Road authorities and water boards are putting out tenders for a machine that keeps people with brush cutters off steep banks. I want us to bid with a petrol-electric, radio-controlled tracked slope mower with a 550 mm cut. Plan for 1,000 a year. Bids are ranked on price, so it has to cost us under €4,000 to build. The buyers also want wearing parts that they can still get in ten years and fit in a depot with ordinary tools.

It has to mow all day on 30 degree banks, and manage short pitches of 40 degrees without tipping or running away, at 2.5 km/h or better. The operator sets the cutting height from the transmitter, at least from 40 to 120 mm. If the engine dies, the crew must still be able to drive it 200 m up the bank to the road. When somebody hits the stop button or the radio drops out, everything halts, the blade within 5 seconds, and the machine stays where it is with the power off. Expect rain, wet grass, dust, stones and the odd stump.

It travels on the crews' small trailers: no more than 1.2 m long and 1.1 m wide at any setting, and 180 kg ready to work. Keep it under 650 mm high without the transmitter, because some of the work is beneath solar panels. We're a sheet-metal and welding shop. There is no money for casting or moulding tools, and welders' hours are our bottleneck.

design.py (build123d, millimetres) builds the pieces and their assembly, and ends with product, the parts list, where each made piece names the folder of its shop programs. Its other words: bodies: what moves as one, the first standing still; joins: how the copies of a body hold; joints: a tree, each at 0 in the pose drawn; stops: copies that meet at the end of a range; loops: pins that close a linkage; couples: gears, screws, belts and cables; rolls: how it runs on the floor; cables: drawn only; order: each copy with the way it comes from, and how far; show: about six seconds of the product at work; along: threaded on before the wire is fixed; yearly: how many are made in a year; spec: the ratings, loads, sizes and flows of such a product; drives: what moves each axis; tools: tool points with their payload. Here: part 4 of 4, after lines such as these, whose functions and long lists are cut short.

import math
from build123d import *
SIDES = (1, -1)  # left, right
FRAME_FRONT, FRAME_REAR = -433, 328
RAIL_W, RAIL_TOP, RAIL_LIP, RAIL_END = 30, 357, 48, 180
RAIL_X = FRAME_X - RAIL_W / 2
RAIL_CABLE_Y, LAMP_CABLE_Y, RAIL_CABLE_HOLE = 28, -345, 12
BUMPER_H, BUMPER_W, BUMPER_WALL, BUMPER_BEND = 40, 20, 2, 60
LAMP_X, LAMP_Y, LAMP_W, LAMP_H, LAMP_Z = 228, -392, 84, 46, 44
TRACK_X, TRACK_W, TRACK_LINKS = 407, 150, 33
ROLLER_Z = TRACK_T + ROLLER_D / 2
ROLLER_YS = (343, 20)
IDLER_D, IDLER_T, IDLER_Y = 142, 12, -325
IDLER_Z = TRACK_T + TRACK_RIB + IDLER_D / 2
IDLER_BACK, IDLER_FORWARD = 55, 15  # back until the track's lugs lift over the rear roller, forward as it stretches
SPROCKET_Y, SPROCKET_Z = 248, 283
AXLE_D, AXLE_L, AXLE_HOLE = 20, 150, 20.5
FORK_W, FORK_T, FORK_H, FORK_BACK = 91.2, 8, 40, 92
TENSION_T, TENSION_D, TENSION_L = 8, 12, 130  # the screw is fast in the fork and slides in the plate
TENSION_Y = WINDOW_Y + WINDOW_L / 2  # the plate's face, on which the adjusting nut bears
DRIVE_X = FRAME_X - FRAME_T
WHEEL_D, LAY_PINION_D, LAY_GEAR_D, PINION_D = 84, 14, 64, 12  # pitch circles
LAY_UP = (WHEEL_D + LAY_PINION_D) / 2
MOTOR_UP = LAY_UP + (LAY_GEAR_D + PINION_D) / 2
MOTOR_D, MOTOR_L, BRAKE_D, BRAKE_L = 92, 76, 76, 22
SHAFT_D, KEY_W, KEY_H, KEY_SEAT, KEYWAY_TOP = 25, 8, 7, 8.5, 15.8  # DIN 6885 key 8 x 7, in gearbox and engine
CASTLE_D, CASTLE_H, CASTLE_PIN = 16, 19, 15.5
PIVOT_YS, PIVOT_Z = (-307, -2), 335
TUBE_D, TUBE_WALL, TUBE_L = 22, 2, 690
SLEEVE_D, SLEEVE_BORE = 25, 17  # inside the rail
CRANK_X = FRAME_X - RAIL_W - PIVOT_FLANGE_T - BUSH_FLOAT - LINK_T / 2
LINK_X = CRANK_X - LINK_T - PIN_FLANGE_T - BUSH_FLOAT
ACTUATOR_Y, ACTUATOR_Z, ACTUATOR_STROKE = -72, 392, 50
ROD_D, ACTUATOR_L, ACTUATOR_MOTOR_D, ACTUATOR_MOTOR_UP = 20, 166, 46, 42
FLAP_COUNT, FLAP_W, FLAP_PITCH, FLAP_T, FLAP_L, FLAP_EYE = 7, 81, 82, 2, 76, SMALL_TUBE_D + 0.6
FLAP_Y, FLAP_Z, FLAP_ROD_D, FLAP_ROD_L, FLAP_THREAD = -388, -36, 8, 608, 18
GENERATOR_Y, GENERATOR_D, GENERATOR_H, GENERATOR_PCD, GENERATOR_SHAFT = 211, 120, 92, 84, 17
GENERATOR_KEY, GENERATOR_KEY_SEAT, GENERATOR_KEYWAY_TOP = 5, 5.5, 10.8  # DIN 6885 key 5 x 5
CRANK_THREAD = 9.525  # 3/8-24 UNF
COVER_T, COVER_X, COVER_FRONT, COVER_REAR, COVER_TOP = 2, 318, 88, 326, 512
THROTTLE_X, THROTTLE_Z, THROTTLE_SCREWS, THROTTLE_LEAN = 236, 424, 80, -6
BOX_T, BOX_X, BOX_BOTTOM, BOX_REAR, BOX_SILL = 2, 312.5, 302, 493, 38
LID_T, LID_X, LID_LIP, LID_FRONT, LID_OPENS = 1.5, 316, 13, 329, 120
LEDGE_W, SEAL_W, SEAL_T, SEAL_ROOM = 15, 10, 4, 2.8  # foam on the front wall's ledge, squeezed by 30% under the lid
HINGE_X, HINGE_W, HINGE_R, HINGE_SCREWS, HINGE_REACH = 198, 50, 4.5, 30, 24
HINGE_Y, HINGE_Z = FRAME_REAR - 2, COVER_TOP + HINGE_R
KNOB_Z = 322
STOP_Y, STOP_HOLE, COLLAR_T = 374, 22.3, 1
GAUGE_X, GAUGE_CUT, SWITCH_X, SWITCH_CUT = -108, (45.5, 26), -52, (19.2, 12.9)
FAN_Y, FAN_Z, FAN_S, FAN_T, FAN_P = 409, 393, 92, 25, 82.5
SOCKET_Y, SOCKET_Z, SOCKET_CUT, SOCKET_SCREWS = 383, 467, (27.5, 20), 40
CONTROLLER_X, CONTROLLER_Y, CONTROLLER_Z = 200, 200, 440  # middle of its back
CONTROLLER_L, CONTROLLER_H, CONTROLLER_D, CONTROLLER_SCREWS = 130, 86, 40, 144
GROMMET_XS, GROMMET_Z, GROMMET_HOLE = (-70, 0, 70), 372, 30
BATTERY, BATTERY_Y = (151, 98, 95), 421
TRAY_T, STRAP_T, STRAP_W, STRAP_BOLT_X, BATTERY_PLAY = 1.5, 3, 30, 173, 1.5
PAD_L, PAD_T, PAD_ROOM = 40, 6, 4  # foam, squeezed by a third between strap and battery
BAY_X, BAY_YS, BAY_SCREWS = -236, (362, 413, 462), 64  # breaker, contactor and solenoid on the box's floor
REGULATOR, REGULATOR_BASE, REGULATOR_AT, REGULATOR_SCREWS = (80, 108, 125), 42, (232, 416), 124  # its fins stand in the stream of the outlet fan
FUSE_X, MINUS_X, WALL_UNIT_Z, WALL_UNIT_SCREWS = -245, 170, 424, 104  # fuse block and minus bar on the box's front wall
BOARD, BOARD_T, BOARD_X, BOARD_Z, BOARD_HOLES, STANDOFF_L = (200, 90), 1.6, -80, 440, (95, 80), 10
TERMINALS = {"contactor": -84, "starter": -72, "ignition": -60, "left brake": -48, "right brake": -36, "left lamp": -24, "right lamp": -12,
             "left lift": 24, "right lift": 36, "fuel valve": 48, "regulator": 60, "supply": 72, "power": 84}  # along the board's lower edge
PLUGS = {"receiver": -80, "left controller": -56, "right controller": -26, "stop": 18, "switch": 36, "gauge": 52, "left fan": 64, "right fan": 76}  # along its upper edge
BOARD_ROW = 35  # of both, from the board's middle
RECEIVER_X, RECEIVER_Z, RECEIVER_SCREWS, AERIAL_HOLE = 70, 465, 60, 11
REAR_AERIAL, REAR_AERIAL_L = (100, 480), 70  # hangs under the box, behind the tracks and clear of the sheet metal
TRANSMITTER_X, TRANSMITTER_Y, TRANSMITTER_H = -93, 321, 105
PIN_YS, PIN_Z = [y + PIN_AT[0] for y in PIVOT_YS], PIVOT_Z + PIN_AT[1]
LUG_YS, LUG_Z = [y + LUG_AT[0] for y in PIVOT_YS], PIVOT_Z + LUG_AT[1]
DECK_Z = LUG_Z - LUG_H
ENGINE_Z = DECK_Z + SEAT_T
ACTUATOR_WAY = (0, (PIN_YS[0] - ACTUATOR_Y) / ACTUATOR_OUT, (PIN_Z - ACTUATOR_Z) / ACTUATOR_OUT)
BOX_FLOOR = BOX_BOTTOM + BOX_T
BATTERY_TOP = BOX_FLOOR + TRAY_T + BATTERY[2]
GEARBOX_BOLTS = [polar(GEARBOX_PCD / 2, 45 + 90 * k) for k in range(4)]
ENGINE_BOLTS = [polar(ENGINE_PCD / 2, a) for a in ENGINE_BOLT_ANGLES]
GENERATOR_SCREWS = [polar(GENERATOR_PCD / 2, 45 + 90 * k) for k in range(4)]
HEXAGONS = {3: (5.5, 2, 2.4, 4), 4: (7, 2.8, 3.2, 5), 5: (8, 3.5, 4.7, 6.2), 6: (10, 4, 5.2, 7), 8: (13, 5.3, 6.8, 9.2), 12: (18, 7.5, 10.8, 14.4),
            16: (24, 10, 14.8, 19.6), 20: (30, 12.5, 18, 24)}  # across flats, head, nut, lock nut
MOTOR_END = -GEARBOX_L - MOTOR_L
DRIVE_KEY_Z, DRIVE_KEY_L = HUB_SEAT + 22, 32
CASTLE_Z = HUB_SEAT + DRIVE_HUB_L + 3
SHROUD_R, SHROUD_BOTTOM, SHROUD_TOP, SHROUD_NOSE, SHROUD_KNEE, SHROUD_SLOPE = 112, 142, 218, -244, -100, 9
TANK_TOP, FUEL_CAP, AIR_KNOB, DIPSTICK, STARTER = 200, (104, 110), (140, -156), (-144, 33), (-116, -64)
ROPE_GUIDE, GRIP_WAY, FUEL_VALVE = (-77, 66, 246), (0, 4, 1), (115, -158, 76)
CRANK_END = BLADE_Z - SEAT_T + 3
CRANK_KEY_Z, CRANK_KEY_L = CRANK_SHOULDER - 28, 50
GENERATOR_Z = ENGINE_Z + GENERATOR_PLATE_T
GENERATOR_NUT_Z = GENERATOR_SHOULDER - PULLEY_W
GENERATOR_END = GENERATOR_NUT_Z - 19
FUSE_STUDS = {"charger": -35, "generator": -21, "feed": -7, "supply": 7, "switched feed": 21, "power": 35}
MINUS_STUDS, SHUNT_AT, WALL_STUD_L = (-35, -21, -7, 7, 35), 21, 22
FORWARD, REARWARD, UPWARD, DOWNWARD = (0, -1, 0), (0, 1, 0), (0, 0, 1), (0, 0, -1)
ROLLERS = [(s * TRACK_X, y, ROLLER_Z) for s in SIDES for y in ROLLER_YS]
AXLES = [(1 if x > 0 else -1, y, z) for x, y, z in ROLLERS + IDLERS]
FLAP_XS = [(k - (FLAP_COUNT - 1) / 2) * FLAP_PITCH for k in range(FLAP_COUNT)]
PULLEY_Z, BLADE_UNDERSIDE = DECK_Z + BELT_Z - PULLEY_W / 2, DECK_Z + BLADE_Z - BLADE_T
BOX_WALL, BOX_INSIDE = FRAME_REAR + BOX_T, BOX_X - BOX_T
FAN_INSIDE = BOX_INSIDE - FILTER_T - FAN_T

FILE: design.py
# The product

BLUE, GREY, BLACK, ZINC, YELLOW_ZINC = "#0f32d2 paint", "#3c444c paint", "#1c1c1e plastic", "zinc steel", "#d2be78 zinc steel"
S235, DC01, S355, C45 = "mild steel S235", "steel DC01", "structural steel S355", "steel C45"
TENSION_PITCH = 1.75
TENSION_TURN = (TENSION_Y - IDLER_Y - FORK_BACK - 2 * HEXAGONS[TENSION_D][2] - TENSION_D / 2) / TENSION_PITCH * 360  # until its nuts meet the fork's
COARSE = {6: 1, 8: 1.25, 10: 1.5, 20: 2.5}
GEARMOTOR = "brushless DC motor 24 V 500 W 3000 rpm with Hall sensors, 32:1 spur gearbox and 6 N m spring brake"
PETROL_ENGINE = "petrol engine 224 cc, 4.4 kW, vertical 25 mm shaft, 24 V electric and recoil start, fuel cut-off solenoid"
ACTUATOR = f"electric linear actuator 24 V, 1500 N, holds 3000 N, 6 mm/s, stroke {ACTUATOR_STROKE}, self-locking, with limit switches"
STOP_BUTTON = "emergency stop switch 22 mm with 40 mm mushroom, 2 NC and 60 mm yellow collar"
LEFT_RIGHT = [(1, 1, "left"), (2, -1, "right")]  # copy number, side, name


def made(material, finish, *names, **more):
    return {name: {"folder": name.lower().replace(" ", "_"), "material": material, "finish": finish, **more} for name in names}


def standard(size, *names, **more):
    return {name: {"bought": size, **more} for name in names}


def thread(male, d, pitch, start, end, places=((0, 0),)):
    return [{"male": male, "d": d, "pitch": pitch, "from": [x, y, start], "to": [x, y, end]} for x, y in places]


def part(bought, material, finish, grams, **more):
    return {"bought": bought, "material": material, "finish": finish, "grams": grams, **more}


def unit(bought, parts):
    """The parts of one bought unit, each as (material, finish, grams) or with its threads too."""
    return {name: part(bought, *data[:3], **({"threads": data[3]} if data[3:] else {})) for name, data in parts.items()}


def shank_bolt(d, length, threaded, grams, finish):
    """An axle or pin whose plain shank reaches through the bearings and eyes that it carries."""
    return part(f"hexagon bolt M{d} x {length}, part threaded, class 8.8, zinc plated, DIN 931", "steel, class 8.8", finish, grams, threads=thread(True, d, COARSE[d], threaded - length, -length))


def flange_bolts(d, length, grams, *names, patch=False):
    """Those that go into tapped holes have a locking patch; the others get a lock nut."""
    bought = f"hex flange bolt M{d} x {length}, class 8.8, zinc plated, DIN 6921" + ", with locking patch" * patch
    return {name: part(bought, "steel, class 8.8", YELLOW_ZINC, grams, threads=thread(True, d, COARSE[d], -2 * COARSE[d], -length)) for name in names}


def key(width, height, length, grams):
    return part(f"parallel key DIN6885 A {width} x {height} x {length}, steel C45", C45, "steel", grams)


GEARMOTOR_PARTS = unit(GEARMOTOR, {
    "Gearbox case": ("aluminium A380", "black paint", 1300, thread(False, 8, 1.25, 0, -13, GEARBOX_BOLTS)),
    "Gearbox cover": ("aluminium A380", "black paint", 350),
    "Output shaft": ("case-hardened steel", "steel", 1150, thread(True, CASTLE_D, 1.5, CASTLE_Z - 3, CASTLE_Z + CASTLE_H + 3)),
    "Output bearing": ("bearing steel 100Cr6", "steel", 80),
    "Shaft seal": ("rubber NBR", "black rubber", 10),
    "Layshaft": ("case-hardened steel", "steel", 330),
    "Motor housing": ("aluminium", "black paint", 450),
    "Motor stator": ("electrical steel and copper", "copper", 1400),
    "Motor rotor": ("steel and magnets", "steel", 700),
    "Rotor bearing": ("bearing steel 100Cr6", "steel", 36),
    "Hall sensor board": ("FR4", "green plastic", 12),
    "Motor brake": ("steel", "black paint", 600)})
ENGINE_PARTS = unit(PETROL_ENGINE, {
    "Crankcase": ("cast aluminium", "aluminium", 6400, thread(False, 10, 1.5, 0, 22, ENGINE_BOLTS)),
    "Crankshaft": ("forged steel", "steel", 3600, thread(False, CRANK_THREAD, 1.058, CRANK_END, CRANK_END + 32)),
    "Engine shroud": ("PA6-GF30", "#2a2b2d plastic", 450),
    "Recoil starter": ("steel", "#1c1c1e paint", 650),
    "Recoil bolt": ("steel", ZINC, 2.6),
    "Starter grip": ("PA6", BLACK, 30),
    "Fuel tank": ("HDPE", BLACK, 380),
    "Fuel cap": ("PA6", BLACK, 35),
    "Oil filler": ("PA6", BLACK, 45),
    "Oil cap": ("PA6", BLACK, 20),
    "Air cleaner": ("PP", "#2a2b2d plastic", 280),
    "Air cleaner knob": ("PA6", BLACK, 12),
    "Carburettor": ("aluminium", "aluminium", 320),
    "Silencer": ("steel", "#1c1c1e paint", 750),
    "Rocker cover": ("steel", ZINC, 130),
    "Plug cap": ("rubber", "black rubber", 30),
    "Starter motor": ("steel and copper", "black paint", 900),
    "Governor plate": ("steel", ZINC, 150)})
ACTUATOR_PARTS = unit(ACTUATOR, {
    "Actuator case": ("zinc", "#b4b0a2 paint", 300),
    "Actuator motor": ("steel", "#b4b0a2 paint", 330),
    "Actuator tube": ("aluminium", "aluminium", 130),
    "Actuator rod": ("stainless steel", "chrome", 150)})
TRANSMITTER_PARTS = unit("2.4 GHz radio transmitter, two sticks, with its own cells", {
    "Transmitter case": ("ABS", "#1490dc plastic", 520),
    "Transmitter guard": ("ABS", "#1490dc plastic", 140),
    "Transmitter panel": ("ABS", BLACK, 260),
    "Transmitter stick": ("aluminium", "chrome", 6),
    "Transmitter button": ("stainless steel", "chrome", 12),
    "Transmitter key": ("ABS", BLACK, 20)})

PIECES = {
    **made(S235, BLUE, "Left side plate", "Right side plate", "Rail web", "Rail floor", "Rail sleeve", "Front crossmember", "Rear crossmember", "Motor plate", "Track beam", "Actuator bracket"),
    **made(S235, BLUE, "Gusset", "Motor gusset", "Knee", "Beam box", "Tension plate"),
    **made(DC01, BLUE, "Lamp bridge", "Lamp grille", "Cover", "Box body", "Left box side", "Right box side", "Controller bracket", "Lid"),
    **made(DC01, GREY, "Battery tray", "Battery strap"),
    **made(S235, GREY, "Bumper", "Cross tube", "Outer lever", "Front crank", "Rear crank", "Lift link", "Deck", "Deck rim", "Flap stop", "Engine seat", "Deck lug", "Generator plate"),
    **made(S235, ZINC, "Idler fork", "Bearing spacer", "Roller spacer", "Idler spacer", "Rod spacer", "Bumper sleeve", "Flap tube", "Flap rod"),
    **made(DC01, ZINC, "Belt shield"),
    **made(DC01, YELLOW_ZINC, "Roller wheel", "Deck flap"),
    **made(S355, YELLOW_ZINC, "Wheel hub"),
    **made(S235, YELLOW_ZINC, "Idler disc"),
    **made(C45, "blackened steel", "Sprocket hub", "Blade hub", "Engine pulley"),
    **made("alloy steel 42CrMo4", "blackened steel", "Blade", "Sprocket"),
    **made("aluminium 6061-T6", "aluminium", "Generator pulley"),
    **made("phosphor bronze", "bronze", "Crank bush", "Lever bush", folder="pivot_bush"),
    **made("phosphor bronze", "bronze", "Pin bush"),
    **made("FR4", "green plastic", "Control board"),
    **GEARMOTOR_PARTS, **ENGINE_PARTS, **ACTUATOR_PARTS, **TRANSMITTER_PARTS,
    **unit("permanent-magnet generator 28 V 1500 W, three-phase, 17 mm shaft", {
        "Generator": ("aluminium and copper", "black paint", 3100, thread(False, 6, 1, 0, 13, GENERATOR_SCREWS)),
        "Generator shaft": ("steel", "steel", 380, thread(True, 12, 1.75, GENERATOR_NUT_Z + 1, GENERATOR_END))}),
    **unit("brushless motor controller 24 V 60 A peak, with adjustable current limit", {"Motor controller": ("aluminium", "aluminium", 480), "Controller cap": ("PA6", BLACK, 25)}),
    **unit("LED work lamp 24 V 18 W with bracket and M8 stud", {"Lamp": ("aluminium", "black paint", 230, thread(True, 8, 1.25, -1, -15)), "Lamp lens": ("PC", "clear", 15)}),
    **unit("torque hinge 50 wide, 2.5 N m, with stop and M5 studs", {
        "Hinge foot": ("zinc die-cast", "black paint", 65),
        "Hinge leaf": ("zinc die-cast", "black paint", 50, thread(True, 5, 0.8, -HINGE_R, -HINGE_R - 10, [(s * HINGE_SCREWS / 2, HINGE_REACH) for s in SIDES]))}),
    **unit(STOP_BUTTON, {
        "Stop button body": ("PA6", BLACK, 14, thread(True, 22, 1.5, -0.5, -13)), "Stop button head": ("PA6", "red plastic", 14),
        "Stop button nut": ("PA6", "grey plastic", 4, thread(False, 22, 1.5, 0, 6)), "Stop button contacts": ("PA6", "grey plastic", 28),
        "Stop collar": ("PVC", "yellow plastic", 3)}),
    **unit("sealed ball bearing 6204-2RS, 20 x 47 x 14", {"Bearing inner ring": ("bearing steel 100Cr6", "steel", 32), "Bearing outer ring": ("bearing steel 100Cr6", "steel", 76)}),
    **unit("axial fan 92 x 92 x 25, ribbed frame, 24 V, 87 m3/h", {"Fan frame": ("PBT-GF30", BLACK, 50), "Fan rotor": ("PBT-GF30", BLACK, 34)}),
    **unit("throttle lever with friction and Bowden cable", {"Throttle base": ("PA6", BLACK, 45), "Throttle lever": ("PA6", "red plastic", 18)}),
    "Track": part(f"rubber track {TRACK_W} x 60 x {TRACK_LINKS} with steel cords and links", "rubber", "#262626 rubber", 7500),
    "Generator belt": part("cogged V-belt AX27, 13 x 8, inside length 686", "rubber", "black rubber", 75),
    "Battery": part("sealed lead-acid battery 12 V 12 Ah, M5 terminals", "ABS", BLACK, 3600),
    "Battery pad": part(f"self-adhesive EPDM foam pad {PAD_L} x {STRAP_W} x {PAD_T}", "foam", "black rubber", 1),
    "Contactor": part("DC contactor 24 V coil, 125 A", "PA6", BLACK, 330),
    "Starter solenoid": part("starter solenoid 24 V coil, 150 A", "steel", ZINC, 220),
    "Circuit breaker": part("DC circuit breaker 125 A, 48 V, with isolating lever", "PA6", BLACK, 120),
    "Fuse block": part("four-way fuse block 32 V with two feeds and links of 70 A, 15 A, 5 A and 5 A", "PA6", BLACK, 110),
    "Minus bar": part("bus bar 150 A with shunt and five M5 studs on an insulating base", "PA6", BLACK, 110),
    "Charge regulator": part("three-phase rectifier-regulator 28 V 55 A, finned, with battery current limit by shunt and brake resistor", "aluminium", "aluminium", 1300),
    "Receiver": part("2.4 GHz diversity receiver, 5 V, serial output, with one aerial and a socket for a second", "ABS", BLACK, 40),
    "Tilt sensor": part("tilt sensor 5 V for an upright board, +/-90 degrees, with solder pins", "PA6", BLACK, 2),
    "Rear aerial": part("2.4 GHz rubber whip aerial with M6 stub and coaxial lead", "TPE", BLACK, 14, threads=thread(True, 6, 1, -1, -10)),
    "Fan filter": part(f"mesh filter for a {FAN_S} mm fan", "PP", BLACK, 5),
    "Lid seal": part(f"self-adhesive EPDM foam strip {SEAL_W} x {SEAL_T}", "foam", "black rubber", 6),
    "Charge socket": part("charging socket 24 V 5 A, three poles, with dust flap", "PA6", BLACK, 18),
    "Battery gauge": part("battery gauge 24 V with LCD, snap-in, with gasket, IP65", "ABS", BLACK, 22),
    "Main switch": part("rocker switch 21 x 15, 24 V 6 A, snap-in, with gasket, IP65", "PA6", BLACK, 5),
    "Grommet": part("snap-in rubber cable grommet, 30 mm hole, 24 mm bore, 2 mm panel", "rubber", "black rubber", 3),
    "Rail grommet": part("snap-in rubber cable grommet, 12 mm hole, 8 mm bore, 3 mm panel", "rubber", "black rubber", 1),
    "Tube plug": part(f"ribbed end plug for round tube {TUBE_D} x {TUBE_WALL}", "LDPE", BLACK, 2),
    "Bumper cap": part(f"push-on end cap for {BUMPER_H} x {BUMPER_W} tube", "rubber", "black rubber", 12),
    "Lid knob": part("star knob 32, M6x16 stud, DIN 6336", "PA6", BLACK, 14, threads=thread(True, 6, 1, -1, -16)),
    "Drive key": key(KEY_W, KEY_H, DRIVE_KEY_L, 13), "Crank key": key(KEY_W, KEY_H, CRANK_KEY_L, 21), "Generator key": key(GENERATOR_KEY, GENERATOR_KEY, 16, 3),
    "Castle nut": part("castle nut M16 x 1.5, DIN 935", "steel", ZINC, 38, threads=thread(False, CASTLE_D, 1.5, 0, 13)),
    "Split pin": part("split pin 4 x 32, DIN 94", "mild steel", ZINC, 3, set=True),
    "Crank bolt": part("hexagon bolt 3/8-24 UNF x 1 1/4, grade 8, with locking patch", "steel", ZINC, 25, threads=thread(True, CRANK_THREAD, 1.058, -2, -31.8)),
    "Blade washer": part("conical spring washer 10.5 x 23 x 2.5, DIN 6796", "spring steel", ZINC, 6.5),
    **flange_bolts(6, 16, 8, "Strap bolt"),
    **flange_bolts(8, 16, 16, "Bridge bolt"),
    **flange_bolts(8, 20, 17, "Box bolt"),
    **flange_bolts(8, 35, 22, "Bumper bolt"),
    **flange_bolts(6, 12, 7, "Shield bolt", patch=True),
    **flange_bolts(6, 16, 8, "Generator screw", "Bracket bolt", "Cover bolt", patch=True),
    **flange_bolts(8, 16, 16, "Generator plate bolt", "Blade bolt", patch=True),
    **flange_bolts(8, 20, 17, "Gearbox bolt", "Sprocket bolt", patch=True),
    **flange_bolts(10, 30, 33, "Engine bolt", patch=True),
    "Axle bolt": shank_bolt(AXLE_D, AXLE_L, 52, 430, ZINC), "Rod pin": shank_bolt(8, 90, 22, 40, YELLOW_ZINC), "Actuator pin": shank_bolt(8, 50, 22, 24, YELLOW_ZINC),
    **standard("ISO4017 M16x80", "Front pivot bolt", finish=YELLOW_ZINC),
    **standard("ISO4017 M16x70", "Rear pivot bolt", finish=YELLOW_ZINC),
    **standard(f"ISO4017 M{TENSION_D}x{TENSION_L}", "Tension screw"),
    **standard("ISO4017 M8x35", "Crank pin", finish=YELLOW_ZINC),
    **standard("ISO7045 M6x10", "Cover screw"),
    **standard("ISO7045 M5x12", "Receiver screw", "Controller screw", "Switchgear screw", "Wall screw", "Throttle screw"),
    **standard("ISO7045 M5x10", "Hinge screw"),
    **standard("ISO7045 M3x10", "Socket screw"),
    **standard("ISO7045 M3x6", "Board screw"),
    **standard("ISO7045 M4x35", "Fan screw"),
    **standard("ISO7040 M20", "Axle nut"),
    **standard("ISO7040 M16", "Pivot nut", finish=YELLOW_ZINC),
    **standard("ISO7040 M8", "Bumper nut", "Bridge nut", "Lamp nut", "Pin nut", "Actuator nut", "Flap rod nut", "Box nut", finish=YELLOW_ZINC),
    **standard("ISO7040 M6", "Strap nut"),
    **standard("ISO7040 M5", "Receiver nut", "Controller nut", "Switchgear nut", "Wall nut", "Hinge nut", "Throttle nut"),
    **standard("ISO10511 M4", "Fan nut"),
    **standard("ISO10511 M3", "Socket nut"),
    **standard("ISO7040 M12", "Generator nut"),
    **standard("ISO4032 M12", "Fork nut", "Adjusting nut"),
    **standard("ISO4035 M12", "Tension nut"),
    **standard("ISO4035 M6", "Aerial nut"),
    **standard("ISO7089 M20", "Axle washer"),
    **standard("ISO7089 M16", "Hub washer", "Outer pivot washer", "Inner pivot washer"),
    **standard("ISO7089 M12", "Generator washer"),
    **standard("ISO7089 M8", "Pin washer", "Rod washer", "Actuator washer"),
    **standard("CLINCH M5", "Hinge clinch nut"),
    **standard("CLINCH M6", "Cover clinch nut", "Knob clinch nut", "Bracket nut", "Cover nut"),
    **standard("STANDOFF M3x10", "Standoff"),
}


def copies(n, *names):
    """Copy n of each piece; n may be several numbers."""
    return [f"{name}-{k}" for name in names for k in ([n] if isinstance(n, int) else n)]


def batch(n, size):
    """The numbers of the n-th set of that many copies."""
    return range((n - 1) * size + 1, n * size + 1)


def hinge(name, on, moves, at, axis=(1, 0, 0), **more):
    return {"name": name, "type": "hinge", "on": on, "moves": moves, "at": list(at), "axis": list(axis), **more}


def slide(name, on, moves, at, axis, **more):
    return {**hinge(name, on, moves, at, axis, **more), "type": "slide"}


def loop(a, b, x, y, z):
    return {"between": [a, b], "at": [x, y, z], "axis": [1, 0, 0]}


LID_PARTS = [*copies(1, "Lid", "Stop collar", "Stop button body", "Stop button nut", "Stop button contacts", "Battery gauge", "Main switch"),
             *copies((1, 2), "Hinge leaf"), *copies(batch(1, 4), "Hinge nut")]
TRANSMITTER_COPIES = [*copies(1, "Transmitter case", "Transmitter guard", "Transmitter panel", "Transmitter key"), *copies((1, 2), "Transmitter stick"), *copies((1, 2, 3), "Transmitter button")]
ENGINE_COPIES = [*copies(1, *ENGINE_PARTS), *copies((2, 3), "Recoil bolt")]
CUTTER = [*copies(1, "Crankshaft", "Crank key", "Engine pulley", "Blade hub", "Blade", "Blade washer", "Crank bolt"), *copies((1, 2), "Blade bolt")]
BODIES = {
    "frame": [],
    "front cranks": ["Cross tube-1", *copies((1, 2), "Outer lever", "Front crank", "Rod pin", "Tube plug"), *copies((1, 2, 5, 6), "Pin bush", "Pin washer", "Pin nut"), *copies((3, 4), "Crank pin"),
                     *copies(batch(1, 4), "Rod washer", "Rod spacer")],
    "deck": [*copies(1, "Deck", "Deck rim", "Flap stop", "Engine seat", "Flap tube", "Flap rod", "Generator plate", "Generator", "Generator belt", "Belt shield"), *copies((1, 2), "Flap rod nut"),
             *copies(batch(1, 3), "Engine bolt"), *copies(batch(1, 4), "Deck lug", "Generator screw", "Generator plate bolt", "Shield bolt"),
             *[copy for copy in ENGINE_COPIES if copy not in CUTTER]],
    "cutter": CUTTER,
    "generator rotor": copies(1, "Generator shaft", "Generator key", "Generator pulley", "Generator washer", "Generator nut"),
    **{f"flap {n}": copies(n, "Deck flap") for n in batch(1, FLAP_COUNT)},
    "lid": LID_PARTS, "lid knob": ["Lid knob-1"], "stop button": ["Stop button head-1"], "throttle": ["Throttle lever-1"], "transmitter": TRANSMITTER_COPIES}
JOINTS = [
    hinge("front cranks", "frame", "front cranks", (0, PIVOT_YS[0], PIVOT_Z)),
    hinge("deck", "front cranks", "deck", (0, LUG_YS[0], LUG_Z)),
    hinge("cutter", "deck", "cutter", (0, 0, ENGINE_Z), DOWNWARD),
    hinge("generator", "deck", "generator rotor", (0, GENERATOR_Y, GENERATOR_Z), DOWNWARD),
    *[hinge(f"flap {n}", "deck", f"flap {n}", (x, FLAP_Y, DECK_Z + FLAP_Z), slack=True) for n, x in enumerate(FLAP_XS, 1)],
    {**hinge("lid knob", "frame", "lid knob", (0, BOX_REAR, KNOB_Z), REARWARD, range=[0, 16 * 360], pitch=1, comes_out=True), "type": "screw"},
    hinge("lid", "frame", "lid", (0, HINGE_Y, HINGE_Z), range=[0, LID_OPENS], after={"lid knob": 16 * 360}, holds_by=["Hinge foot-1", "Hinge leaf-1"]),
    slide("stop button", "lid", "stop button", (0, STOP_Y, COVER_TOP), DOWNWARD, range=[0, 5], holds_by=["Stop button body-1", "Stop button head-1"]),
    hinge("throttle", "frame", "throttle", (THROTTLE_X, COVER_FRONT, THROTTLE_Z), FORWARD, range=[-35 - THROTTLE_LEAN, 35 - THROTTLE_LEAN], holds_by=["Throttle base-1", "Throttle lever-1"]),
    slide("transmitter", "frame", "transmitter", (TRANSMITTER_X, TRANSMITTER_Y, COVER_TOP), UPWARD, range=[0, 300], loose=True)]
JOINS = [  # all welds are MIG fillets, stitched on sheet
    *[["Deck-1", other, "weld"] for other in [*copies(1, "Deck rim", "Flap stop", "Engine seat"), *copies(batch(1, 4), "Deck lug")]],
    *[["Box body-1", other, "weld"] for other in ["Left box side-1", "Right box side-1", *copies((1, 2), "Controller bracket")]],
    *[["Box body-1", other, "press"] for other in ["Knob clinch nut-1", *copies(batch(1, 4), "Hinge clinch nut"), *copies(batch(1, 6), "Standoff")]],
    *[["Box body-1", grommet, "snap"] for grommet in copies(batch(1, 3), "Grommet")],
    *[["Battery strap-1", pad, "glue"] for pad in copies(batch(1, 4), "Battery pad")], ["Box body-1", "Lid seal-1", "glue"], ["Control board-1", "Tilt sensor-1", "glue"],
    *[["Lid-1", other, "snap"] for other in ("Battery gauge-1", "Main switch-1")],
    *[[f"Wheel hub-{n}", ring, "press"] for n in batch(1, 6) for ring in copies(batch(n, 2), "Bearing outer ring")],
    *[[f"Wheel hub-{n}", wheel, "weld"] for n in batch(1, 4) for wheel in copies(batch(n, 2), "Roller wheel")]]
LOOPS, COUPLES, STOPS, DRIVES = [], [], [], []
COUPLES.append({"follows": "generator", "drive": "cutter", "between": ["Generator pulley-1", "Engine pulley-1"], "belt": "Generator belt-1"})
DRIVES.append({"joint": "cutter", "by": ["Crankcase-1", "Crankshaft-1"], "rated": 12, "peak": 14, "speed": 18000})
STOPS.append({"joint": "lid", "at": LID_OPENS, "between": ["Hinge leaf-1", "Hinge foot-1"]})

for n, s, side in LEFT_RIGHT:
    plate, x, track = f"{side.capitalize()} side plate-1", s * TRACK_X, f"Track-{n}"
    gussets, motor_gussets = copies(batch(n, 2), "Gusset"), copies(batch(n, 2), "Motor gusset")
    welds = {plate: [*copies(n, "Rail web", "Rail floor", "Motor plate", "Track beam", "Knee"), *gussets, *motor_gussets, "Rear crossmember-1"],
             f"Track beam-{n}": [*copies(n, "Beam box", "Tension plate"), *gussets, *motor_gussets], f"Motor plate-{n}": motor_gussets, f"Knee-{n}": ["Rear crossmember-1"],
             f"Rail web-{n}": [f"Rail floor-{n}", *copies((n, n + 2), "Rail sleeve"), "Front crossmember-1"]}
    JOINS += [[piece, other, "weld"] for piece, others in welds.items() for other in others]
    JOINS += [*[[plate, nut, "press"] for nut in [*copies(batch(n, 2), "Bracket nut"), f"Cover nut-{n}"]], [f"Rail floor-{n}", f"Rail grommet-{n + 2}", "snap"],
              [f"Wheel hub-{n + 4}", f"Idler disc-{n}", "weld"], ["Lamp bridge-1", f"Lamp grille-{n}", "weld"],
              *[["Cross tube-1", lever, "weld"] for lever in copies(n, "Outer lever", "Front crank")],
              ["Bumper-1", f"Bumper cap-{n}", "press"], ["Cross tube-1", f"Tube plug-{n}", "press"], [plate, f"Rail grommet-{n}", "snap"],
              [*copies(n, "Lamp", "Lamp lens"), "glue"], [*copies(n, "Controller bracket", "Cover clinch nut"), "press"]]

    # Track drive and running gear
    BODIES[f"{side} sprocket"] = [*copies(n, "Output shaft", "Drive key", "Sprocket hub", "Sprocket", "Hub washer", "Castle nut", "Split pin"), *copies(batch(n, 4), "Sprocket bolt")]
    BODIES[f"{side} layshaft"], BODIES[f"{side} rotor"] = copies(n, "Layshaft"), copies(n, "Motor rotor")
    JOINTS += [hinge(f"{side} {name}", "frame", f"{side} {body}", (s * DRIVE_X, SPROCKET_Y, SPROCKET_Z + up))
               for name, body, up in (("track", "sprocket", 0), ("layshaft", "layshaft", LAY_UP), ("rotor", "rotor", MOTOR_UP))]
    COUPLES += [{"follows": f"{side} layshaft", "drive": f"{side} track", "ratio": -WHEEL_D / LAY_PINION_D, "between": copies(n, "Layshaft", "Output shaft"), "unit": True},
                {"follows": f"{side} rotor", "drive": f"{side} layshaft", "ratio": -LAY_GEAR_D / PINION_D, "between": copies(n, "Motor rotor", "Layshaft"), "unit": True}]
    DRIVES.append({"joint": f"{side} track", "by": copies(n, "Motor stator", "Motor rotor"), "rated": 46, "peak": 80, "speed": 562, "brake": True})  # at 26 A and 45 A
    for k, y, name in zip(batch(n, 2), ROLLER_YS, (f"{side} rear roller", f"{side} middle roller")):
        BODIES[name] = [f"Wheel hub-{k}", *copies(batch(k, 2), "Roller wheel", "Bearing outer ring")]
        JOINTS.append(hinge(name, "frame", name, (x, y, ROLLER_Z)))
        COUPLES.append({"follows": name, "drive": f"{side} track", "between": [f"Roller wheel-{2 * k}", f"Sprocket-{n}"], "belt": track})
    BODIES[f"{side} idler"] = [f"Wheel hub-{n + 4}", f"Idler disc-{n}", *copies(batch(n + 4, 2), "Bearing outer ring")]
    BODIES[f"{side} tensioner"] = [*copies(n, "Idler fork", "Tension screw", "Fork nut"), *copies(n + 4, "Axle bolt", "Axle washer", "Axle nut", "Bearing spacer"),
                                   *copies(batch(n, 2), "Idler spacer"), *copies(batch(n + 4, 2), "Bearing inner ring")]
    BODIES[f"{side} tension nuts"] = copies(n, "Adjusting nut", "Tension nut")
    JOINTS += [slide(f"{side} tensioner", "frame", f"{side} tensioner", (x, IDLER_Y, IDLER_Z), REARWARD, range=[-IDLER_FORWARD, IDLER_BACK],
                     after={f"{side} tension screw": TENSION_TURN}, holds_by=[f"Axle bolt-{n + 4}", f"Track beam-{n}"]),
               {**hinge(f"{side} tension screw", f"{side} tensioner", f"{side} tension nuts", (x, TENSION_Y, IDLER_Z), FORWARD, range=[0, TENSION_TURN], pitch=TENSION_PITCH), "type": "screw"},
               hinge(f"{side} idler", f"{side} tensioner", f"{side} idler", (x, IDLER_Y, IDLER_Z))]
    COUPLES.append({"follows": f"{side} idler", "drive": f"{side} track", "between": copies(n, "Idler disc", "Sprocket"), "belt": track})

    # Deck lift
    BODIES[f"{side} actuator"], BODIES[f"{side} rod"] = copies(n, "Actuator case", "Actuator motor", "Actuator tube"), copies(n, "Actuator rod")
    BODIES[f"{side} rear crank"] = [f"Rear crank-{n}", *copies((n + 2, n + 6), "Pin bush", "Pin washer", "Pin nut"), *copies((n, n + 4), "Crank pin")]
    BODIES[f"{side} link"] = copies(n, "Lift link")
    JOINTS += [hinge(f"{side} actuator", "frame", f"{side} actuator", (s * RAIL_X, ACTUATOR_Y, ACTUATOR_Z)),
               slide(f"{side} lift", f"{side} actuator", f"{side} rod", (s * RAIL_X, PIN_YS[0], PIN_Z), ACTUATOR_WAY, range=[-ACTUATOR_STROKE, 0]),
               hinge(f"{side} rear crank", "frame", f"{side} rear crank", (s * CRANK_X, PIVOT_YS[1], PIVOT_Z)),
               hinge(f"{side} link", "front cranks", f"{side} link", (s * LINK_X, PIN_YS[0], PIN_Z))]
    LOOPS += [loop(f"{side} rod", "front cranks", s * RAIL_X, PIN_YS[0], PIN_Z), loop(f"{side} link", f"{side} rear crank", s * LINK_X, PIN_YS[1], PIN_Z),
              loop("deck", f"{side} rear crank", s * LINK_X, LUG_YS[1], LUG_Z)]
    DRIVES.append({"joint": f"{side} lift", "by": copies(n, "Actuator motor", "Actuator rod"), "rated": 1500, "peak": 1500, "speed": 6, "brake": True})  # its screw locks itself in place of a brake

    BODIES[f"{side} fan"] = copies(n, "Fan rotor")
    JOINTS.append(hinge(f"{side} fan", "frame", f"{side} fan", (s * BOX_INSIDE, FAN_Y, FAN_Z)))


# Cables

def lead(d, colour, *corners):
    """A cable along straight runs whose corners are rounded; a corner is (x, y, z) on the frame, or (x, y, z, body)."""
    points, bodies = [Vector(*c[:3]) for c in corners], [c[3] if c[3:] else "frame" for c in corners]
    ways = [(b - a).normalized() for a, b in zip(points, points[1:])]
    through = [(bodies[0], points[0], ways[0])]
    for body, point, before, after in zip(bodies[1:], points[1:], ways, ways[1:]):
        reach = BEND_DIAMETERS * d * math.tan(math.radians(before.get_angle(after)) / 2)
        through += [(body, point - before * reach, before), (body, point + after * reach, after)]
    through.append((bodies[-1], points[-1], ways[-1]))
    return {"d": d, "finish": f"{colour} rubber", "through": [[body, [round(v, 1) for v in at], [round(v, 3) for v in way]] for body, at, way in through]}


def on(body, *corners):
    return [(*corner, body) for corner in corners]


def from_board(name, y):
    """Leaves a terminal or plug of the control board and turns at y."""
    x, z = (BOARD_X - TERMINALS[name], BOARD_Z - BOARD_ROW) if name in TERMINALS else (BOARD_X - PLUGS[name], BOARD_Z + BOARD_ROW)
    return (x, FRAME_REAR + STANDOFF_L + BOARD_T, z), (x, y, z)


def behind_grommet(grommet, across, up, y):
    """The corner at y in line with a grommet, that far from its middle."""
    return GROMMET_XS[grommet] + across, y, GROMMET_Z + up


def out_of_box(grommet, across, up, y):
    """Turns at y and runs forward through a grommet."""
    return [behind_grommet(grommet, across, up, at) for at in (y, FRAME_REAR - 26)]


BEND_DIAMETERS = 3.4
POST_X, POST_FRONT, POST_REAR, POST_Z = BATTERY[0] - 15, BATTERY_Y - 34, BATTERY_Y + 34, BATTERY_TOP + 5  # battery terminals
STUD_IN, STUD_OUT = BAY_X + 12, BAY_X - 12  # inboard and outboard stud of the switchgear
BREAKER_Y, CONTACTOR_Y, SOLENOID_Y = BAY_YS
BREAKER_STUD, CONTACTOR_STUD, SOLENOID_STUD = BOX_FLOOR + 44, BOX_FLOOR + 66, BOX_FLOOR + 62
REGULATOR_FACE, REGULATOR_Z = REGULATOR_AT[0] - REGULATOR[0] / 2, BOX_FLOOR + 28  # where its leads leave
PLUG_IN, PLUG_OUT, PLUG_Y = CONTROLLER_X - CONTROLLER_L / 2 - 5, CONTROLLER_X + CONTROLLER_L / 2 + 5, CONTROLLER_Y - 22  # sockets of a controller
PLUG_LOW, PLUG_HIGH, MOTOR_SOCKET = CONTROLLER_Z - 26, CONTROLLER_Z + 26, SPROCKET_Z + MOTOR_UP + MOTOR_D / 2 + 10
GLAND_Y, GLAND_Z = ACTUATOR_Y - 1.5, ACTUATOR_Z + ACTUATOR_MOTOR_UP + 8  # where an actuator's lead enters its case
RING_Y = BOX_WALL + WALL_STUD_L - 4  # of the leads on fuse block and minus bar


def at_stud(x, z):
    """Comes upright from z to a stud of fuse block or minus bar."""
    return [(x, RING_Y, z), (x, RING_Y, WALL_UNIT_Z + math.copysign(2.5, z - WALL_UNIT_Z))]


def engine_loop(k):
    """The slack of lead k to the engine, which pays out as the deck swings 106 down and 106 forward."""
    return [(-112 - 3 * k, 288 - 7 * k, 372 + 7 * k), (-112 - 10 * k, 280 - 7 * k, 256 + 8 * k), *on("deck", (-240 + 7 * k, 280 - 7 * k, 256 + 8 * k), (-240 + 7 * k, 192 + 7 * k, 256 + 8 * k))]


def from_regulator(y, x, z=REGULATOR_Z):
    """Leaves the regulator's inboard face at y and turns at x."""
    return (REGULATOR_FACE, y, z), (x, y, z)


FUSES, MINUS = {name: FUSE_X + u for name, u in FUSE_STUDS.items()}, [MINUS_X + u for u in MINUS_STUDS]

# 24 V rail: two 12 V 12 Ah blocks in series behind a 125 A breaker (16 mm2), their minus through a shunt on a bar. The generator feeds it with 28 V and up to 55 A (3 x 6 mm2)
# through the regulator and a 70 A fuse; the regulator reads the shunt and lets the blocks take 3.5 A at most. A 3 A mains charger feeds it through the socket and a 5 A fuse.
#   Drives: breaker, 125 A contactor, both controllers (26 A each, limited to 45 A, 10 mm2). Each feeds its motor's three phases (4 mm2) and reads its Hall sensors by a second lead.
#   Starter: breaker, solenoid, starter motor (80 A for seconds, 10 mm2), back by the engine's earth lead.
#   The fuse block's two feeds are of 10 mm2 too; every thinner lead has a fuse at its start.
#   Control: breaker, 5 A fuse, the board's "supply" (1.5 mm2), 2 A fuse, main switch: converter, fans, gauge and, through the stop button's first contact, the coils of relays and contactor.
#   Power: contactor, 15 A fuse, the board's "power" (1.5 mm2). A 10 A fuse and two 20 A relays feed the lift actuators (2.5 A each); a 7.5 A fuse feeds lamps (0.75 A each), solenoid coil
#   and, through the stop button's second contact, the fuel valve, the regulator's run input and the relay of both motor brakes (0.5 A each).
#   The contactor is in only while the processor pulses its run relay, which it begins on the transmitter's start button with the sticks at rest, and ends when the radio or the stop's
#   rail is lost; releasing the stop button starts nothing. On any stop the controllers, lift and starter lose their supply, the brakes fall in, the ignition is earthed, the fuel is shut off,
#   and the regulator puts its brake resistor across the generator, which halts the blade through the belt in about 3 s.
# 5 V rail: the board's converter, 0.2 A, for processor, tilt sensor and receiver; a five-core lead takes speed, direction and brake signals to each controller.
# The leads are tied together on both sides of each grommet, and those on the deck to the engine; the ties are left out
CABLES = [
    lead(7.5, "black", (POST_X, POST_REAR, POST_Z), (POST_X, POST_REAR, 434), (-POST_X, POST_REAR, 434), (-POST_X, POST_REAR, POST_Z)),
    lead(7.5, "black", (POST_X, POST_FRONT, POST_Z), (POST_X, POST_FRONT, 472), *at_stud(MINUS[4], 472)),
    lead(7.5, "red", (-POST_X, POST_FRONT, POST_Z), (-POST_X, POST_FRONT, 434), (STUD_IN, BREAKER_Y + 8, 434), (STUD_IN, BREAKER_Y, BREAKER_STUD)),
    lead(7.5, "red", (STUD_OUT, BREAKER_Y, BREAKER_STUD), (STUD_OUT, BREAKER_Y, 398), (STUD_OUT, CONTACTOR_Y, 398), (STUD_OUT, CONTACTOR_Y, CONTACTOR_STUD)),
    lead(6, "red", (STUD_OUT, BREAKER_Y - 3, BREAKER_STUD - 3), *at_stud(FUSES["feed"], 358)),
    lead(6, "red", (STUD_OUT, CONTACTOR_Y + 3, CONTACTOR_STUD - 4), (STUD_OUT, SOLENOID_Y - 3, SOLENOID_STUD - 4)),
    lead(6, "red", (STUD_IN + 3, SOLENOID_Y, SOLENOID_STUD - 4), (-176, SOLENOID_Y, SOLENOID_STUD - 4), (-176, 364, 340), (-50, 364, 340), behind_grommet(1, -6, -4, 360), (-6, 288, 368), *engine_loop(0),
         *on("deck", (-186, 180, 256), (-186, 0, 270), (-186, STARTER[1], ENGINE_Z + 70), (STARTER[0] - 38, STARTER[1], ENGINE_Z + 70))),
    lead(6, "black", *at_stud(MINUS[0], 392)[::-1], behind_grommet(1, -5, 5, 356), (-5, 281, 377), *engine_loop(1), *on("deck", (-176, 190, 264), (-150, 110, 262), (-110, 90, 262), (-66, 56, 262))),
    lead(3, "black", *from_board("ignition", 353), behind_grommet(1, 1, 9, 353), (1, 274, 384), *engine_loop(2),
         *on("deck", (-168, 200, 272), (-172, 130, 300), (-172, 0, 350), (-140, -20, 400), (-SHROUD_R - 2, -20, 400))),
    lead(3, "black", *from_board("fuel valve", 352), (-110, 352, 391), (-30, 348, 391), behind_grommet(1, 6, 7, 348), (6, 272, 379), (124, 272, 379), (124, 272, 262),
         *on("deck", (232, 272, 262), (232, 170, 244), (104, 100, 268), (104, -100, 268), (FUEL_VALVE[0], -130, ENGINE_Z + FUEL_VALVE[2]), (*FUEL_VALVE[:2], ENGINE_Z + FUEL_VALVE[2]))),
    lead(10, "black", *from_regulator(366, 150), (70, 362, 340), behind_grommet(1, 5, -2, 362), (5, 280, 370), (132, 280, 370), (132, 280, 270),
         *on("deck", (222, 280, 270), (222, 205, ENGINE_Z + 57), (140, GENERATOR_Y, GENERATOR_Z + 51), (GENERATOR_D / 2 + 10, GENERATOR_Y, GENERATOR_Z + 51))),
    lead(6, "red", *from_regulator(446, 168), (168, 436, 418), (-180, 436, 418), (FUSES["generator"], 400, 476), *at_stud(FUSES["generator"], 476)),
    lead(6, "black", *from_regulator(392, 168), (168, 388, 388), *at_stud(MINUS[3], 388)),
    lead(3, "grey", *from_regulator(380, 180), (184, 372, 400), (MINUS_X + SHUNT_AT, RING_Y, 400), (MINUS_X + SHUNT_AT, RING_Y, WALL_UNIT_Z - 6)),
    lead(3, "black", *from_board("regulator", 366), (-130, 378, 422), (120, 374, 422), (176, 404, 404), *from_regulator(404, 176)[::-1]),
    lead(4, "black", (BOX_X - 22, SOCKET_Y, SOCKET_Z), (220, SOCKET_Y, 456), *at_stud(MINUS[3], 456)),
    lead(4, "red", (BOX_X - 22, SOCKET_Y + 6, SOCKET_Z), (200, 412, 458), (-160, 412, 440), (FUSES["charger"], 384, 466), *at_stud(FUSES["charger"], 466)),
    lead(6, "red", (STUD_IN, CONTACTOR_Y, CONTACTOR_STUD), (STUD_IN, CONTACTOR_Y, 392), (BAY_X, 380, 392), *at_stud(FUSES["switched feed"], 392)),
    lead(4, "red", *from_board("power", 356), (-180, 356, 386), *at_stud(FUSES["power"], 390)),

    lead(4, "red", *from_board("supply", 368), (-176, 368, 466), *at_stud(FUSES["supply"], 466)),
    lead(4, "black", *from_board("supply", 366), (-120, 392, 414), (90, 392, 414), (MINUS[1] - 20, 366, 452), *at_stud(MINUS[1], 452)),
    lead(4, "black", *from_board("starter", 366), (-20, 400, 424), (-194, 400, 424), (-194, SOLENOID_Y - 12, 400), (-194, SOLENOID_Y - 12, 326), (BAY_X + 16, SOLENOID_Y - 12, 326)),
    lead(4, "black", *from_board("contactor", 366), (-8, 406, 428), (-196, 406, 428), (-196, CONTACTOR_Y - 12, 330), (BAY_X + 22, CONTACTOR_Y - 12, 330)),
    lead(3, "black", *from_board("receiver", 352), (24, 356, RECEIVER_Z), (RECEIVER_X - 12, 358, RECEIVER_Z), (RECEIVER_X - 12, BOX_WALL + 15, RECEIVER_Z)),
    lead(3, "black", (RECEIVER_X + 12, BOX_WALL + 15, RECEIVER_Z), (RECEIVER_X + 12, 400, RECEIVER_Z), (REAR_AERIAL[0], 440, 426), (*REAR_AERIAL, 416), (*REAR_AERIAL, BOX_BOTTOM + 10)),
    lead(3, "black", *from_board("left fan", 364), (-120, 366, 452), (270, 364, 452), (FAN_INSIDE + 2, 380, FAN_Z + FAN_S / 2)),
    lead(3, "black", *from_board("right fan", 360), (-270, 364, 456), (-FAN_INSIDE - 2, 380, FAN_Z + FAN_S / 2)),
    lead(5, "black", *from_board("stop", 366), (-100, 396, 428), (-44, 396, 428), *on("lid", (-40, STOP_Y, 478), (-10, STOP_Y, 478))),
    lead(3, "black", *from_board("switch", 356), (-116, 356, 503), (-126, 400, 494), (-92, 392, 418), *on("lid", (SWITCH_X, 410, 430), (SWITCH_X, 441, 460))),
    lead(3, "black", *from_board("gauge", 352), (-132, 350, 500), (-170, 358, 500), *on("lid", (-176, 404, 470), (GAUGE_X - 14, 408, 428), (GAUGE_X, 425, 444), (GAUGE_X, 438.9, 457.9))),
    lead(5, "black", (THROTTLE_X + 10, COVER_FRONT - 10, THROTTLE_Z - 32), (THROTTLE_X + 14, COVER_FRONT - 10, 366), (236, 80, 300), (206, 150, 292),
         *on("deck", (162, 150, 320), (158, 112, 378), (140, 42, ENGINE_Z + 144)))]
for n, s, side in LEFT_RIGHT:
    grommet, on_sleeves, brake_end = 1 + s, PIVOT_Z + SLEEVE_D / 2 + 3, DRIVE_X + MOTOR_END - BRAKE_L
    CABLES += [
        lead(6, "red", (STUD_IN + 3, CONTACTOR_Y + 2 * s, CONTACTOR_STUD - 4 + 2 * s), (-186 + 4 * s, CONTACTOR_Y + 2 * s, CONTACTOR_STUD + 4 * s), (-186 + 4 * s, 358 + 4 * s, 362 - 8 * s),
             *out_of_box(grommet, 5 * s, -5, 358 + 4 * s), (s * 90, PLUG_Y, PLUG_LOW - 6), (s * PLUG_IN, PLUG_Y, PLUG_LOW - 6)),
        lead(6, "black", *at_stud(MINUS[n], 384 - 6 * s)[::-1], *out_of_box(grommet, 5 * s, 5, 358), (s * 82, PLUG_Y, PLUG_LOW + 6), (s * PLUG_IN, PLUG_Y, PLUG_LOW + 6)),
        lead(4, "grey", *from_board(f"{side} controller", 368), *out_of_box(grommet, -5 * s, 5, 368), (s * 100, PLUG_Y, PLUG_HIGH), (s * PLUG_IN, PLUG_Y, PLUG_HIGH)),
        lead(8, "black", (s * PLUG_OUT, PLUG_Y, PLUG_LOW), (s * 302, PLUG_Y, PLUG_LOW), (s * 302, 222, 460), (s * 208, SPROCKET_Y, 460), (s * 208, SPROCKET_Y, MOTOR_SOCKET)),
        lead(5, "black", (s * PLUG_OUT, PLUG_Y, PLUG_HIGH), (s * 292, PLUG_Y, PLUG_HIGH), (s * 292, 226, 478), (s * 194, SPROCKET_Y, 478), (s * 194, SPROCKET_Y, MOTOR_SOCKET)),
        lead(3, "black", *from_board(f"{side} brake", 352), *out_of_box(grommet, 0, 9, 352), (s * 110, SPROCKET_Y, 394), (s * brake_end, SPROCKET_Y, 394)),
        lead(5, "black", *from_board(f"{side} lift", 368), *out_of_box(grommet, -5 * s, -5, 368), (s * 110, 189, 344), (s * RAIL_X, 189, 328), (s * RAIL_X, RAIL_CABLE_Y, 328),
             (s * RAIL_X, RAIL_CABLE_Y, 385), (s * (RAIL_X + 8), -5, 436), *on(f"{side} actuator", (s * RAIL_X, -50, GLAND_Z), (s * RAIL_X, GLAND_Y, GLAND_Z))),
        lead(4, "black", *from_board(f"{side} lamp", 356), *out_of_box(grommet, 0, 0, 356), (s * 120, 189, 334), (s * RAIL_X, 189, 342), (s * (RAIL_X - 9), 100, on_sleeves),
             (s * (RAIL_X - 9), -322, on_sleeves), (s * RAIL_X, LAMP_CABLE_Y, 338), (s * RAIL_X, LAMP_CABLE_Y, 290),
             (s * LAMP_X, -338, 290), (s * LAMP_X, -338, RAIL_TOP + LAMP_Z), (s * LAMP_X, LAMP_Y + 38, RAIL_TOP + LAMP_Z))]


# Order of assembly
# Axle bolts are tightened to 150 N m, pivot bolts to 60 N m and crank pins to 10 N m, which their spacers and bushes bear; the nuts of rod pins and actuator pins only take up the end play.
# Screws in clinch nuts and standoffs get threadlocker. Belt and tracks are endless, and are laid over their wheels with generator or idler slid back; that stands as "wound"

def put(what, way=None, travel=None, **more):
    step = {"put": [what] if isinstance(what, str) else list(what), **more}
    return {**step, "from": list(way), "travel": travel} if way else step


def each(count, name, way, travel):
    return put(copies(batch(1, count), name), way, travel)


def group(name, *steps):
    return {"group": name, "steps": list(steps)}


def along_x(s):
    return (s, 0, 0)


def pair(name, sense, travel, numbers=(1, 2)):
    """The left copy and the right one, from outside (1) or from inside (-1)."""
    return [put(f"{name}-{n}", along_x(s * sense), travel) for n, s in zip(numbers, SIDES * 4)]


def wheel_steps(k):
    """Builds wheel k and bolts it into its beam."""
    idler, ends, out = k - len(ROLLERS), batch(k, 2), AXLES[k - 1][0]
    bearings = [put(copies(end, "Bearing inner ring", "Bearing outer ring"), along_x(s), 35) for end, s in zip(ends, SIDES)]
    inside = [bearings[0], put(f"Bearing spacer-{k}", along_x(-1), 70), bearings[1]]
    if idler > 0:
        fork = group(f"fork {idler}", put(f"Idler fork-{idler}"), put(f"Tension screw-{idler}", FORWARD, 240),
                     *[put(nut, REARWARD, TENSION_L) for nut in copies(idler, "Fork nut", "Tension nut", "Adjusting nut")])
        built = [put(f"Idler disc-{idler}", along_x(1), 45), *inside, *pair("Idler spacer", 1, 15, batch(idler, 2)), fork, put(f"@fork {idler}", REARWARD, 100)]
    else:
        built = [*pair("Roller wheel", 1, 30, ends), *inside, *pair("Roller spacer", 1, 20, ends)]
    return [group(f"wheel {k}", put(f"Wheel hub-{k}"), *built), put(f"@wheel {k}", *((FORWARD, 280) if idler > 0 else (DOWNWARD, 110))),
            put(f"Axle bolt-{k}", along_x(out), 160), put(f"Axle washer-{k}", along_x(-out), 52), put(f"Axle nut-{k}", along_x(-out), 50)]


def side_steps(n, s, side):
    """Running gear, track drive and the rear crank of one side."""
    out, inside = along_x(s), along_x(-s)
    gearmotor = [*copies(n, *[name for name in GEARMOTOR_PARTS if "bearing" not in name]), *copies(batch(n, 2), "Output bearing", "Rotor bearing")]
    return [*[step for k in (*batch(n, 2), n + len(ROLLERS)) for step in wheel_steps(k)],
            put(gearmotor, inside, 150), put(copies(batch(n, 4), "Gearbox bolt"), out, 25), put(f"Drive key-{n}", (0, s, 0), 10),
            group(f"{side} sprocket", put(f"Sprocket hub-{n}"), put(f"Sprocket-{n}", inside, 40), put(copies(batch(n, 4), "Sprocket bolt"), inside, 25)),
            put(f"@{side} sprocket", out, 80), put(f"Hub washer-{n}", out, 30), put(f"Castle nut-{n}", out, 30), put(f"Split pin-{n}", UPWARD, 35),
            group(f"{side} rear crank", put(f"Rear crank-{n}"), put(f"Crank bush-{n + 2}", out, 15)), put(f"@{side} rear crank", inside, 30)]


def pivot_steps(bolt, numbers):
    return [*pair("Outer pivot washer", 1, 10, numbers), *pair(bolt, 1, 90), *pair("Inner pivot washer", -1, 30, numbers), *pair("Pivot nut", -1, 30, numbers)]


def actuator_copies(n):
    return copies(n, *ACTUATOR_PARTS)


def side_frame_steps(n, s, side):
    """One side of the frame, before the crossmembers join it to the other."""
    return [put(f"{side.capitalize()} side plate-1"), put([*copies(batch(n, 2), "Bracket nut"), f"Cover nut-{n}"], DOWNWARD, 10),
            group(f"{side} web", put(f"Rail web-{n}"), put(copies((n, n + 2), "Rail sleeve"), along_x(s), 10)), put(f"@{side} web", along_x(-s), 30), put(f"Rail floor-{n}", DOWNWARD, 20),
            put([*copies(batch(n, 2), "Gusset"), f"Motor plate-{n}"], along_x(s), 70), put(f"Knee-{n}", along_x(-s), 20),
            group(f"{side} beam", put(f"Track beam-{n}"), put(copies(n, "Beam box", "Tension plate"), DOWNWARD, 110)), put(f"@{side} beam", DOWNWARD, 20),
            put(copies(batch(n, 2), "Motor gusset"), UPWARD, 20)]


FRAME_STEPS = [
    *side_frame_steps(*LEFT_RIGHT[0]), put(copies(1, "Front crossmember", "Rear crossmember"), along_x(-1), 140),
    group("right side", *side_frame_steps(*LEFT_RIGHT[1])), put("@right side", along_x(-1), 140),
    group("box", put("Box body-1"), each(4, "Hinge clinch nut", REARWARD, 10), put("Knob clinch nut-1", FORWARD, 10), each(6, "Standoff", FORWARD, 15),
          put("Left box side-1", along_x(1), 20), put("Right box side-1", along_x(-1), 20), each(2, "Controller bracket", FORWARD, 20), each(2, "Cover clinch nut", DOWNWARD, 10)),
    put("@box", REARWARD, 200), each(6, "Box bolt", REARWARD, 40), each(6, "Box nut", FORWARD, 30)]
LIFT_STEPS = [
    *pivot_steps("Rear pivot bolt", (3, 4)), each(2, "Actuator bracket", UPWARD, 20), each(4, "Bracket bolt", UPWARD, 50),
    *[put(actuator_copies(n), UPWARD, 40) for n in (1, 2)], *pair("Actuator washer", -1, 10), *pair("Actuator pin", -1, 55), *pair("Actuator washer", 1, 28, (3, 4)), *pair("Actuator nut", 1, 25),
    group("front cranks", put("Cross tube-1"), *pair("Front crank", 1, 80), *pair("Outer lever", 1, 35), *pair("Crank bush", 1, 15), *pair("Lever bush", -1, 15), *pair("Tube plug", 1, 20)),
    put("@front cranks", (0, -1, 1), 300), *pivot_steps("Front pivot bolt", (1, 2)),
    *[step for n, s, side in LEFT_RIGHT for step in (group(f"{side} link", put(f"Lift link-{n}"), put(copies((n, n + 2), "Pin bush"), along_x(s), 20)), put(f"@{side} link", along_x(-s), 30))],
    each(4, "Rod spacer", FORWARD, 40), *pair("Rod washer", 1, 10), *pair("Rod pin", 1, 95), *pair("Pin washer", -1, 28, batch(1, 4)), *pair("Rod washer", -1, 28, (3, 4)), *pair("Pin nut", -1, 25),
    *pair("Crank pin", -1, 45), *pair("Pin nut", 1, 20, (3, 4))]
DECK_STEPS = [
    group("generator", put(copies(1, "Generator", "Generator shaft")), put("Generator plate-1", DOWNWARD, 70), each(4, "Generator screw", DOWNWARD, 25),
          put("Generator key-1", along_x(1), 10), put("Generator pulley-1", DOWNWARD, 40), put("Generator washer-1", DOWNWARD, 15), put("Generator nut-1", DOWNWARD, 15)),
    group("deck", put("Deck-1"), put("Deck rim-1", REARWARD, 150), put("Flap stop-1", DOWNWARD, 110), put("Engine seat-1", UPWARD, 20), each(4, "Deck lug", UPWARD, 20), *pair("Pin bush", 1, 20, batch(2, 4)),
          put(ENGINE_COPIES, UPWARD, 110), each(3, "Engine bolt", DOWNWARD, 30), put("@generator", UPWARD, 70), each(4, "Generator plate bolt", UPWARD, 20),
          put("Crank key-1", along_x(1), 10), put("Engine pulley-1", DOWNWARD, 80), put("Generator belt-1", in_place="wound"),
          put("Belt shield-1", DOWNWARD, 100), each(4, "Shield bolt", DOWNWARD, 20), put("Blade hub-1", DOWNWARD, 60), put("Blade-1", DOWNWARD, 40),
          each(2, "Blade bolt", DOWNWARD, 25), put("Blade washer-1", DOWNWARD, 10), put("Crank bolt-1", DOWNWARD, 40),
          group("flaps", put("Flap tube-1"), each(FLAP_COUNT, "Deck flap", along_x(1), 600)), put("@flaps", DOWNWARD, 90), put("Flap rod-1", along_x(1), 620), *pair("Flap rod nut", 1, 20)),
    put("@deck", DOWNWARD, 480), *pair("Pin washer", -1, 10, batch(2, 4)), *pair("Crank pin", -1, 45, range(3, 7)), *pair("Pin nut", 1, 16, batch(2, 4))]
ELECTRIC_STEPS = [
    put("Circuit breaker-1", path=[[0, 12, 0], [0, 0, 210]]), put(copies(1, "Fuse block", "Minus bar"), REARWARD, 30), each(4, "Wall screw", REARWARD, 35), each(4, "Wall nut", FORWARD, 20),
    each(3, "Grommet", REARWARD, 15), each(2, "Rail grommet", UPWARD, 15), put(copies((3, 4), "Rail grommet"), DOWNWARD, 15), *pair("Fan filter", -1, 30),
    *[put(copies(n, "Fan frame", "Fan rotor"), along_x(-s), 30) for n, s, _ in LEFT_RIGHT],
    *[put(copies(batch(n, 4), "Fan screw"), along_x(s), 40) for n, s, _ in LEFT_RIGHT], *[put(copies(batch(n, 4), "Fan nut"), along_x(-s), 15) for n, s, _ in LEFT_RIGHT],
    put("Charge socket-1", along_x(1), 30), each(2, "Socket screw", along_x(1), 15), each(2, "Socket nut", along_x(-1), 15),
    group("control board", put("Control board-1"), put("Tilt sensor-1", REARWARD, 10)), put("@control board", REARWARD, 30), each(6, "Board screw", REARWARD, 15), put("Receiver-1", REARWARD, 95), each(2, "Receiver screw", REARWARD, 20), each(2, "Receiver nut", FORWARD, 20),
    put("Rear aerial-1", DOWNWARD, 15), put("Aerial nut-1", UPWARD, 15),
    put(copies(1, "Contactor", "Starter solenoid", "Charge regulator"), UPWARD, 210), each(8, "Switchgear screw", UPWARD, 20), each(8, "Switchgear nut", DOWNWARD, 20),
    put("Battery tray-1", UPWARD, 210), *[put(f"Battery-{n}", UPWARD, 210) for n in (1, 2)],
    group("strap", put("Battery strap-1"), *[put(copies(batch(n, 2), "Battery pad"), (-s, 0, -2), 130) for n, s, _ in LEFT_RIGHT]), put("@strap", UPWARD, 210),
    each(2, "Strap bolt", UPWARD, 25), each(2, "Strap nut", DOWNWARD, 20),
    *[put([f"Motor controller-{n}", *copies(batch(n, 2), "Controller cap")], UPWARD, 120) for n in (1, 2)], put(copies(batch(1, 4), "Controller screw"), path=[[0, -48, 0], [0, 0, 100]]), each(4, "Controller nut", REARWARD, 15),
    group("lid", put("Lid-1"), *[put(copies(n, "Hinge foot", "Hinge leaf"), UPWARD, 40) for n in (1, 2)], each(4, "Hinge nut", DOWNWARD, 15), put("Stop collar-1", UPWARD, 10),
          put(copies(1, "Stop button body", "Stop button head"), UPWARD, 20), put("Stop button nut-1", DOWNWARD, 15), put("Stop button contacts-1", DOWNWARD, 15),
          put(copies(1, "Battery gauge", "Main switch"), (0, 1, 1), 30)),
    put("Lid seal-1", UPWARD, 10), put("@lid", UPWARD, 240), each(4, "Hinge screw", FORWARD, 15), put("Lid knob-1", REARWARD, 20)]
FINISHING_STEPS = [
    *[put(copies(n, "Lamp", "Lamp lens"), UPWARD, 25) for n in (1, 2)], each(2, "Lamp nut", DOWNWARD, 45),
    group("lamp bridge", put("Lamp bridge-1"), each(2, "Lamp grille", FORWARD, 15)), put("@lamp bridge", UPWARD, 90), each(2, "Bridge bolt", UPWARD, 25), each(2, "Bridge nut", DOWNWARD, 45),
    group("bumper", put("Bumper-1"), each(2, "Bumper cap", REARWARD, 30), each(4, "Bumper sleeve", REARWARD, 25)), put("@bumper", FORWARD, 120), each(4, "Bumper bolt", FORWARD, 40), put(copies(batch(1, 4), "Bumper nut"), path=[[0, 20, 0], [0, 0, -45]]),
    group("cover", put("Cover-1"), put(copies(1, "Throttle base", "Throttle lever"), FORWARD, 20), each(2, "Throttle screw", FORWARD, 20), each(2, "Throttle nut", REARWARD, 15)),
    put("@cover", UPWARD, 160), each(2, "Cover bolt", UPWARD, 25), each(2, "Cover screw", UPWARD, 15),
    *[put(f"Track-{n}", in_place="wound") for n in (1, 2)], put(TRANSMITTER_COPIES, UPWARD, 50)]
ORDER = [*FRAME_STEPS, *[step for side in LEFT_RIGHT for step in side_steps(*side)], *LIFT_STEPS, *DECK_STEPS, *ELECTRIC_STEPS, *FINISHING_STEPS]

product = {
    "name": "Radio-controlled tracked slope mower, petrol-electric, 550 mm cut",
    "yearly": 1000,
    "pieces": PIECES,
    "bodies": BODIES,
    "joins": JOINS,
    "joints": JOINTS,
    "stops": STOPS,
    "loops": LOOPS,
    "couples": COUPLES,
    "rolls": {"along": FORWARD, "wheels": [["left rear roller", "Roller wheel-1"], ["right rear roller", "Roller wheel-5"]], "driven_by": "left rear roller"},
    "cables": CABLES,
    "drives": DRIVES,
    "tools": [{"on": "Blade-1", "at": [0, 0, BLADE_UNDERSIDE], "payload_kg": 0}],
    "order": ORDER,
    "show": [{"move": {"cutter": 1440, "left lift": -ACTUATOR_STROKE, "right lift": -ACTUATOR_STROKE}, "seconds": 2},
             {"move": {"cutter": 2880, "left track": 360, "right track": 360}, "seconds": 2, "steady": True},
             {"move": {"cutter": 3600, "left track": 180, "right track": 180}, "seconds": 1, "steady": True},
             {"move": {"cutter": 4320, "left lift": 0, "right lift": 0}, "seconds": 1.5}],
    "spec": {"grams": 140000,
             "loads": [{"joint": "left track", "newton_metres": 80}, {"joint": "cutter", "newton_metres": 14}]},
}
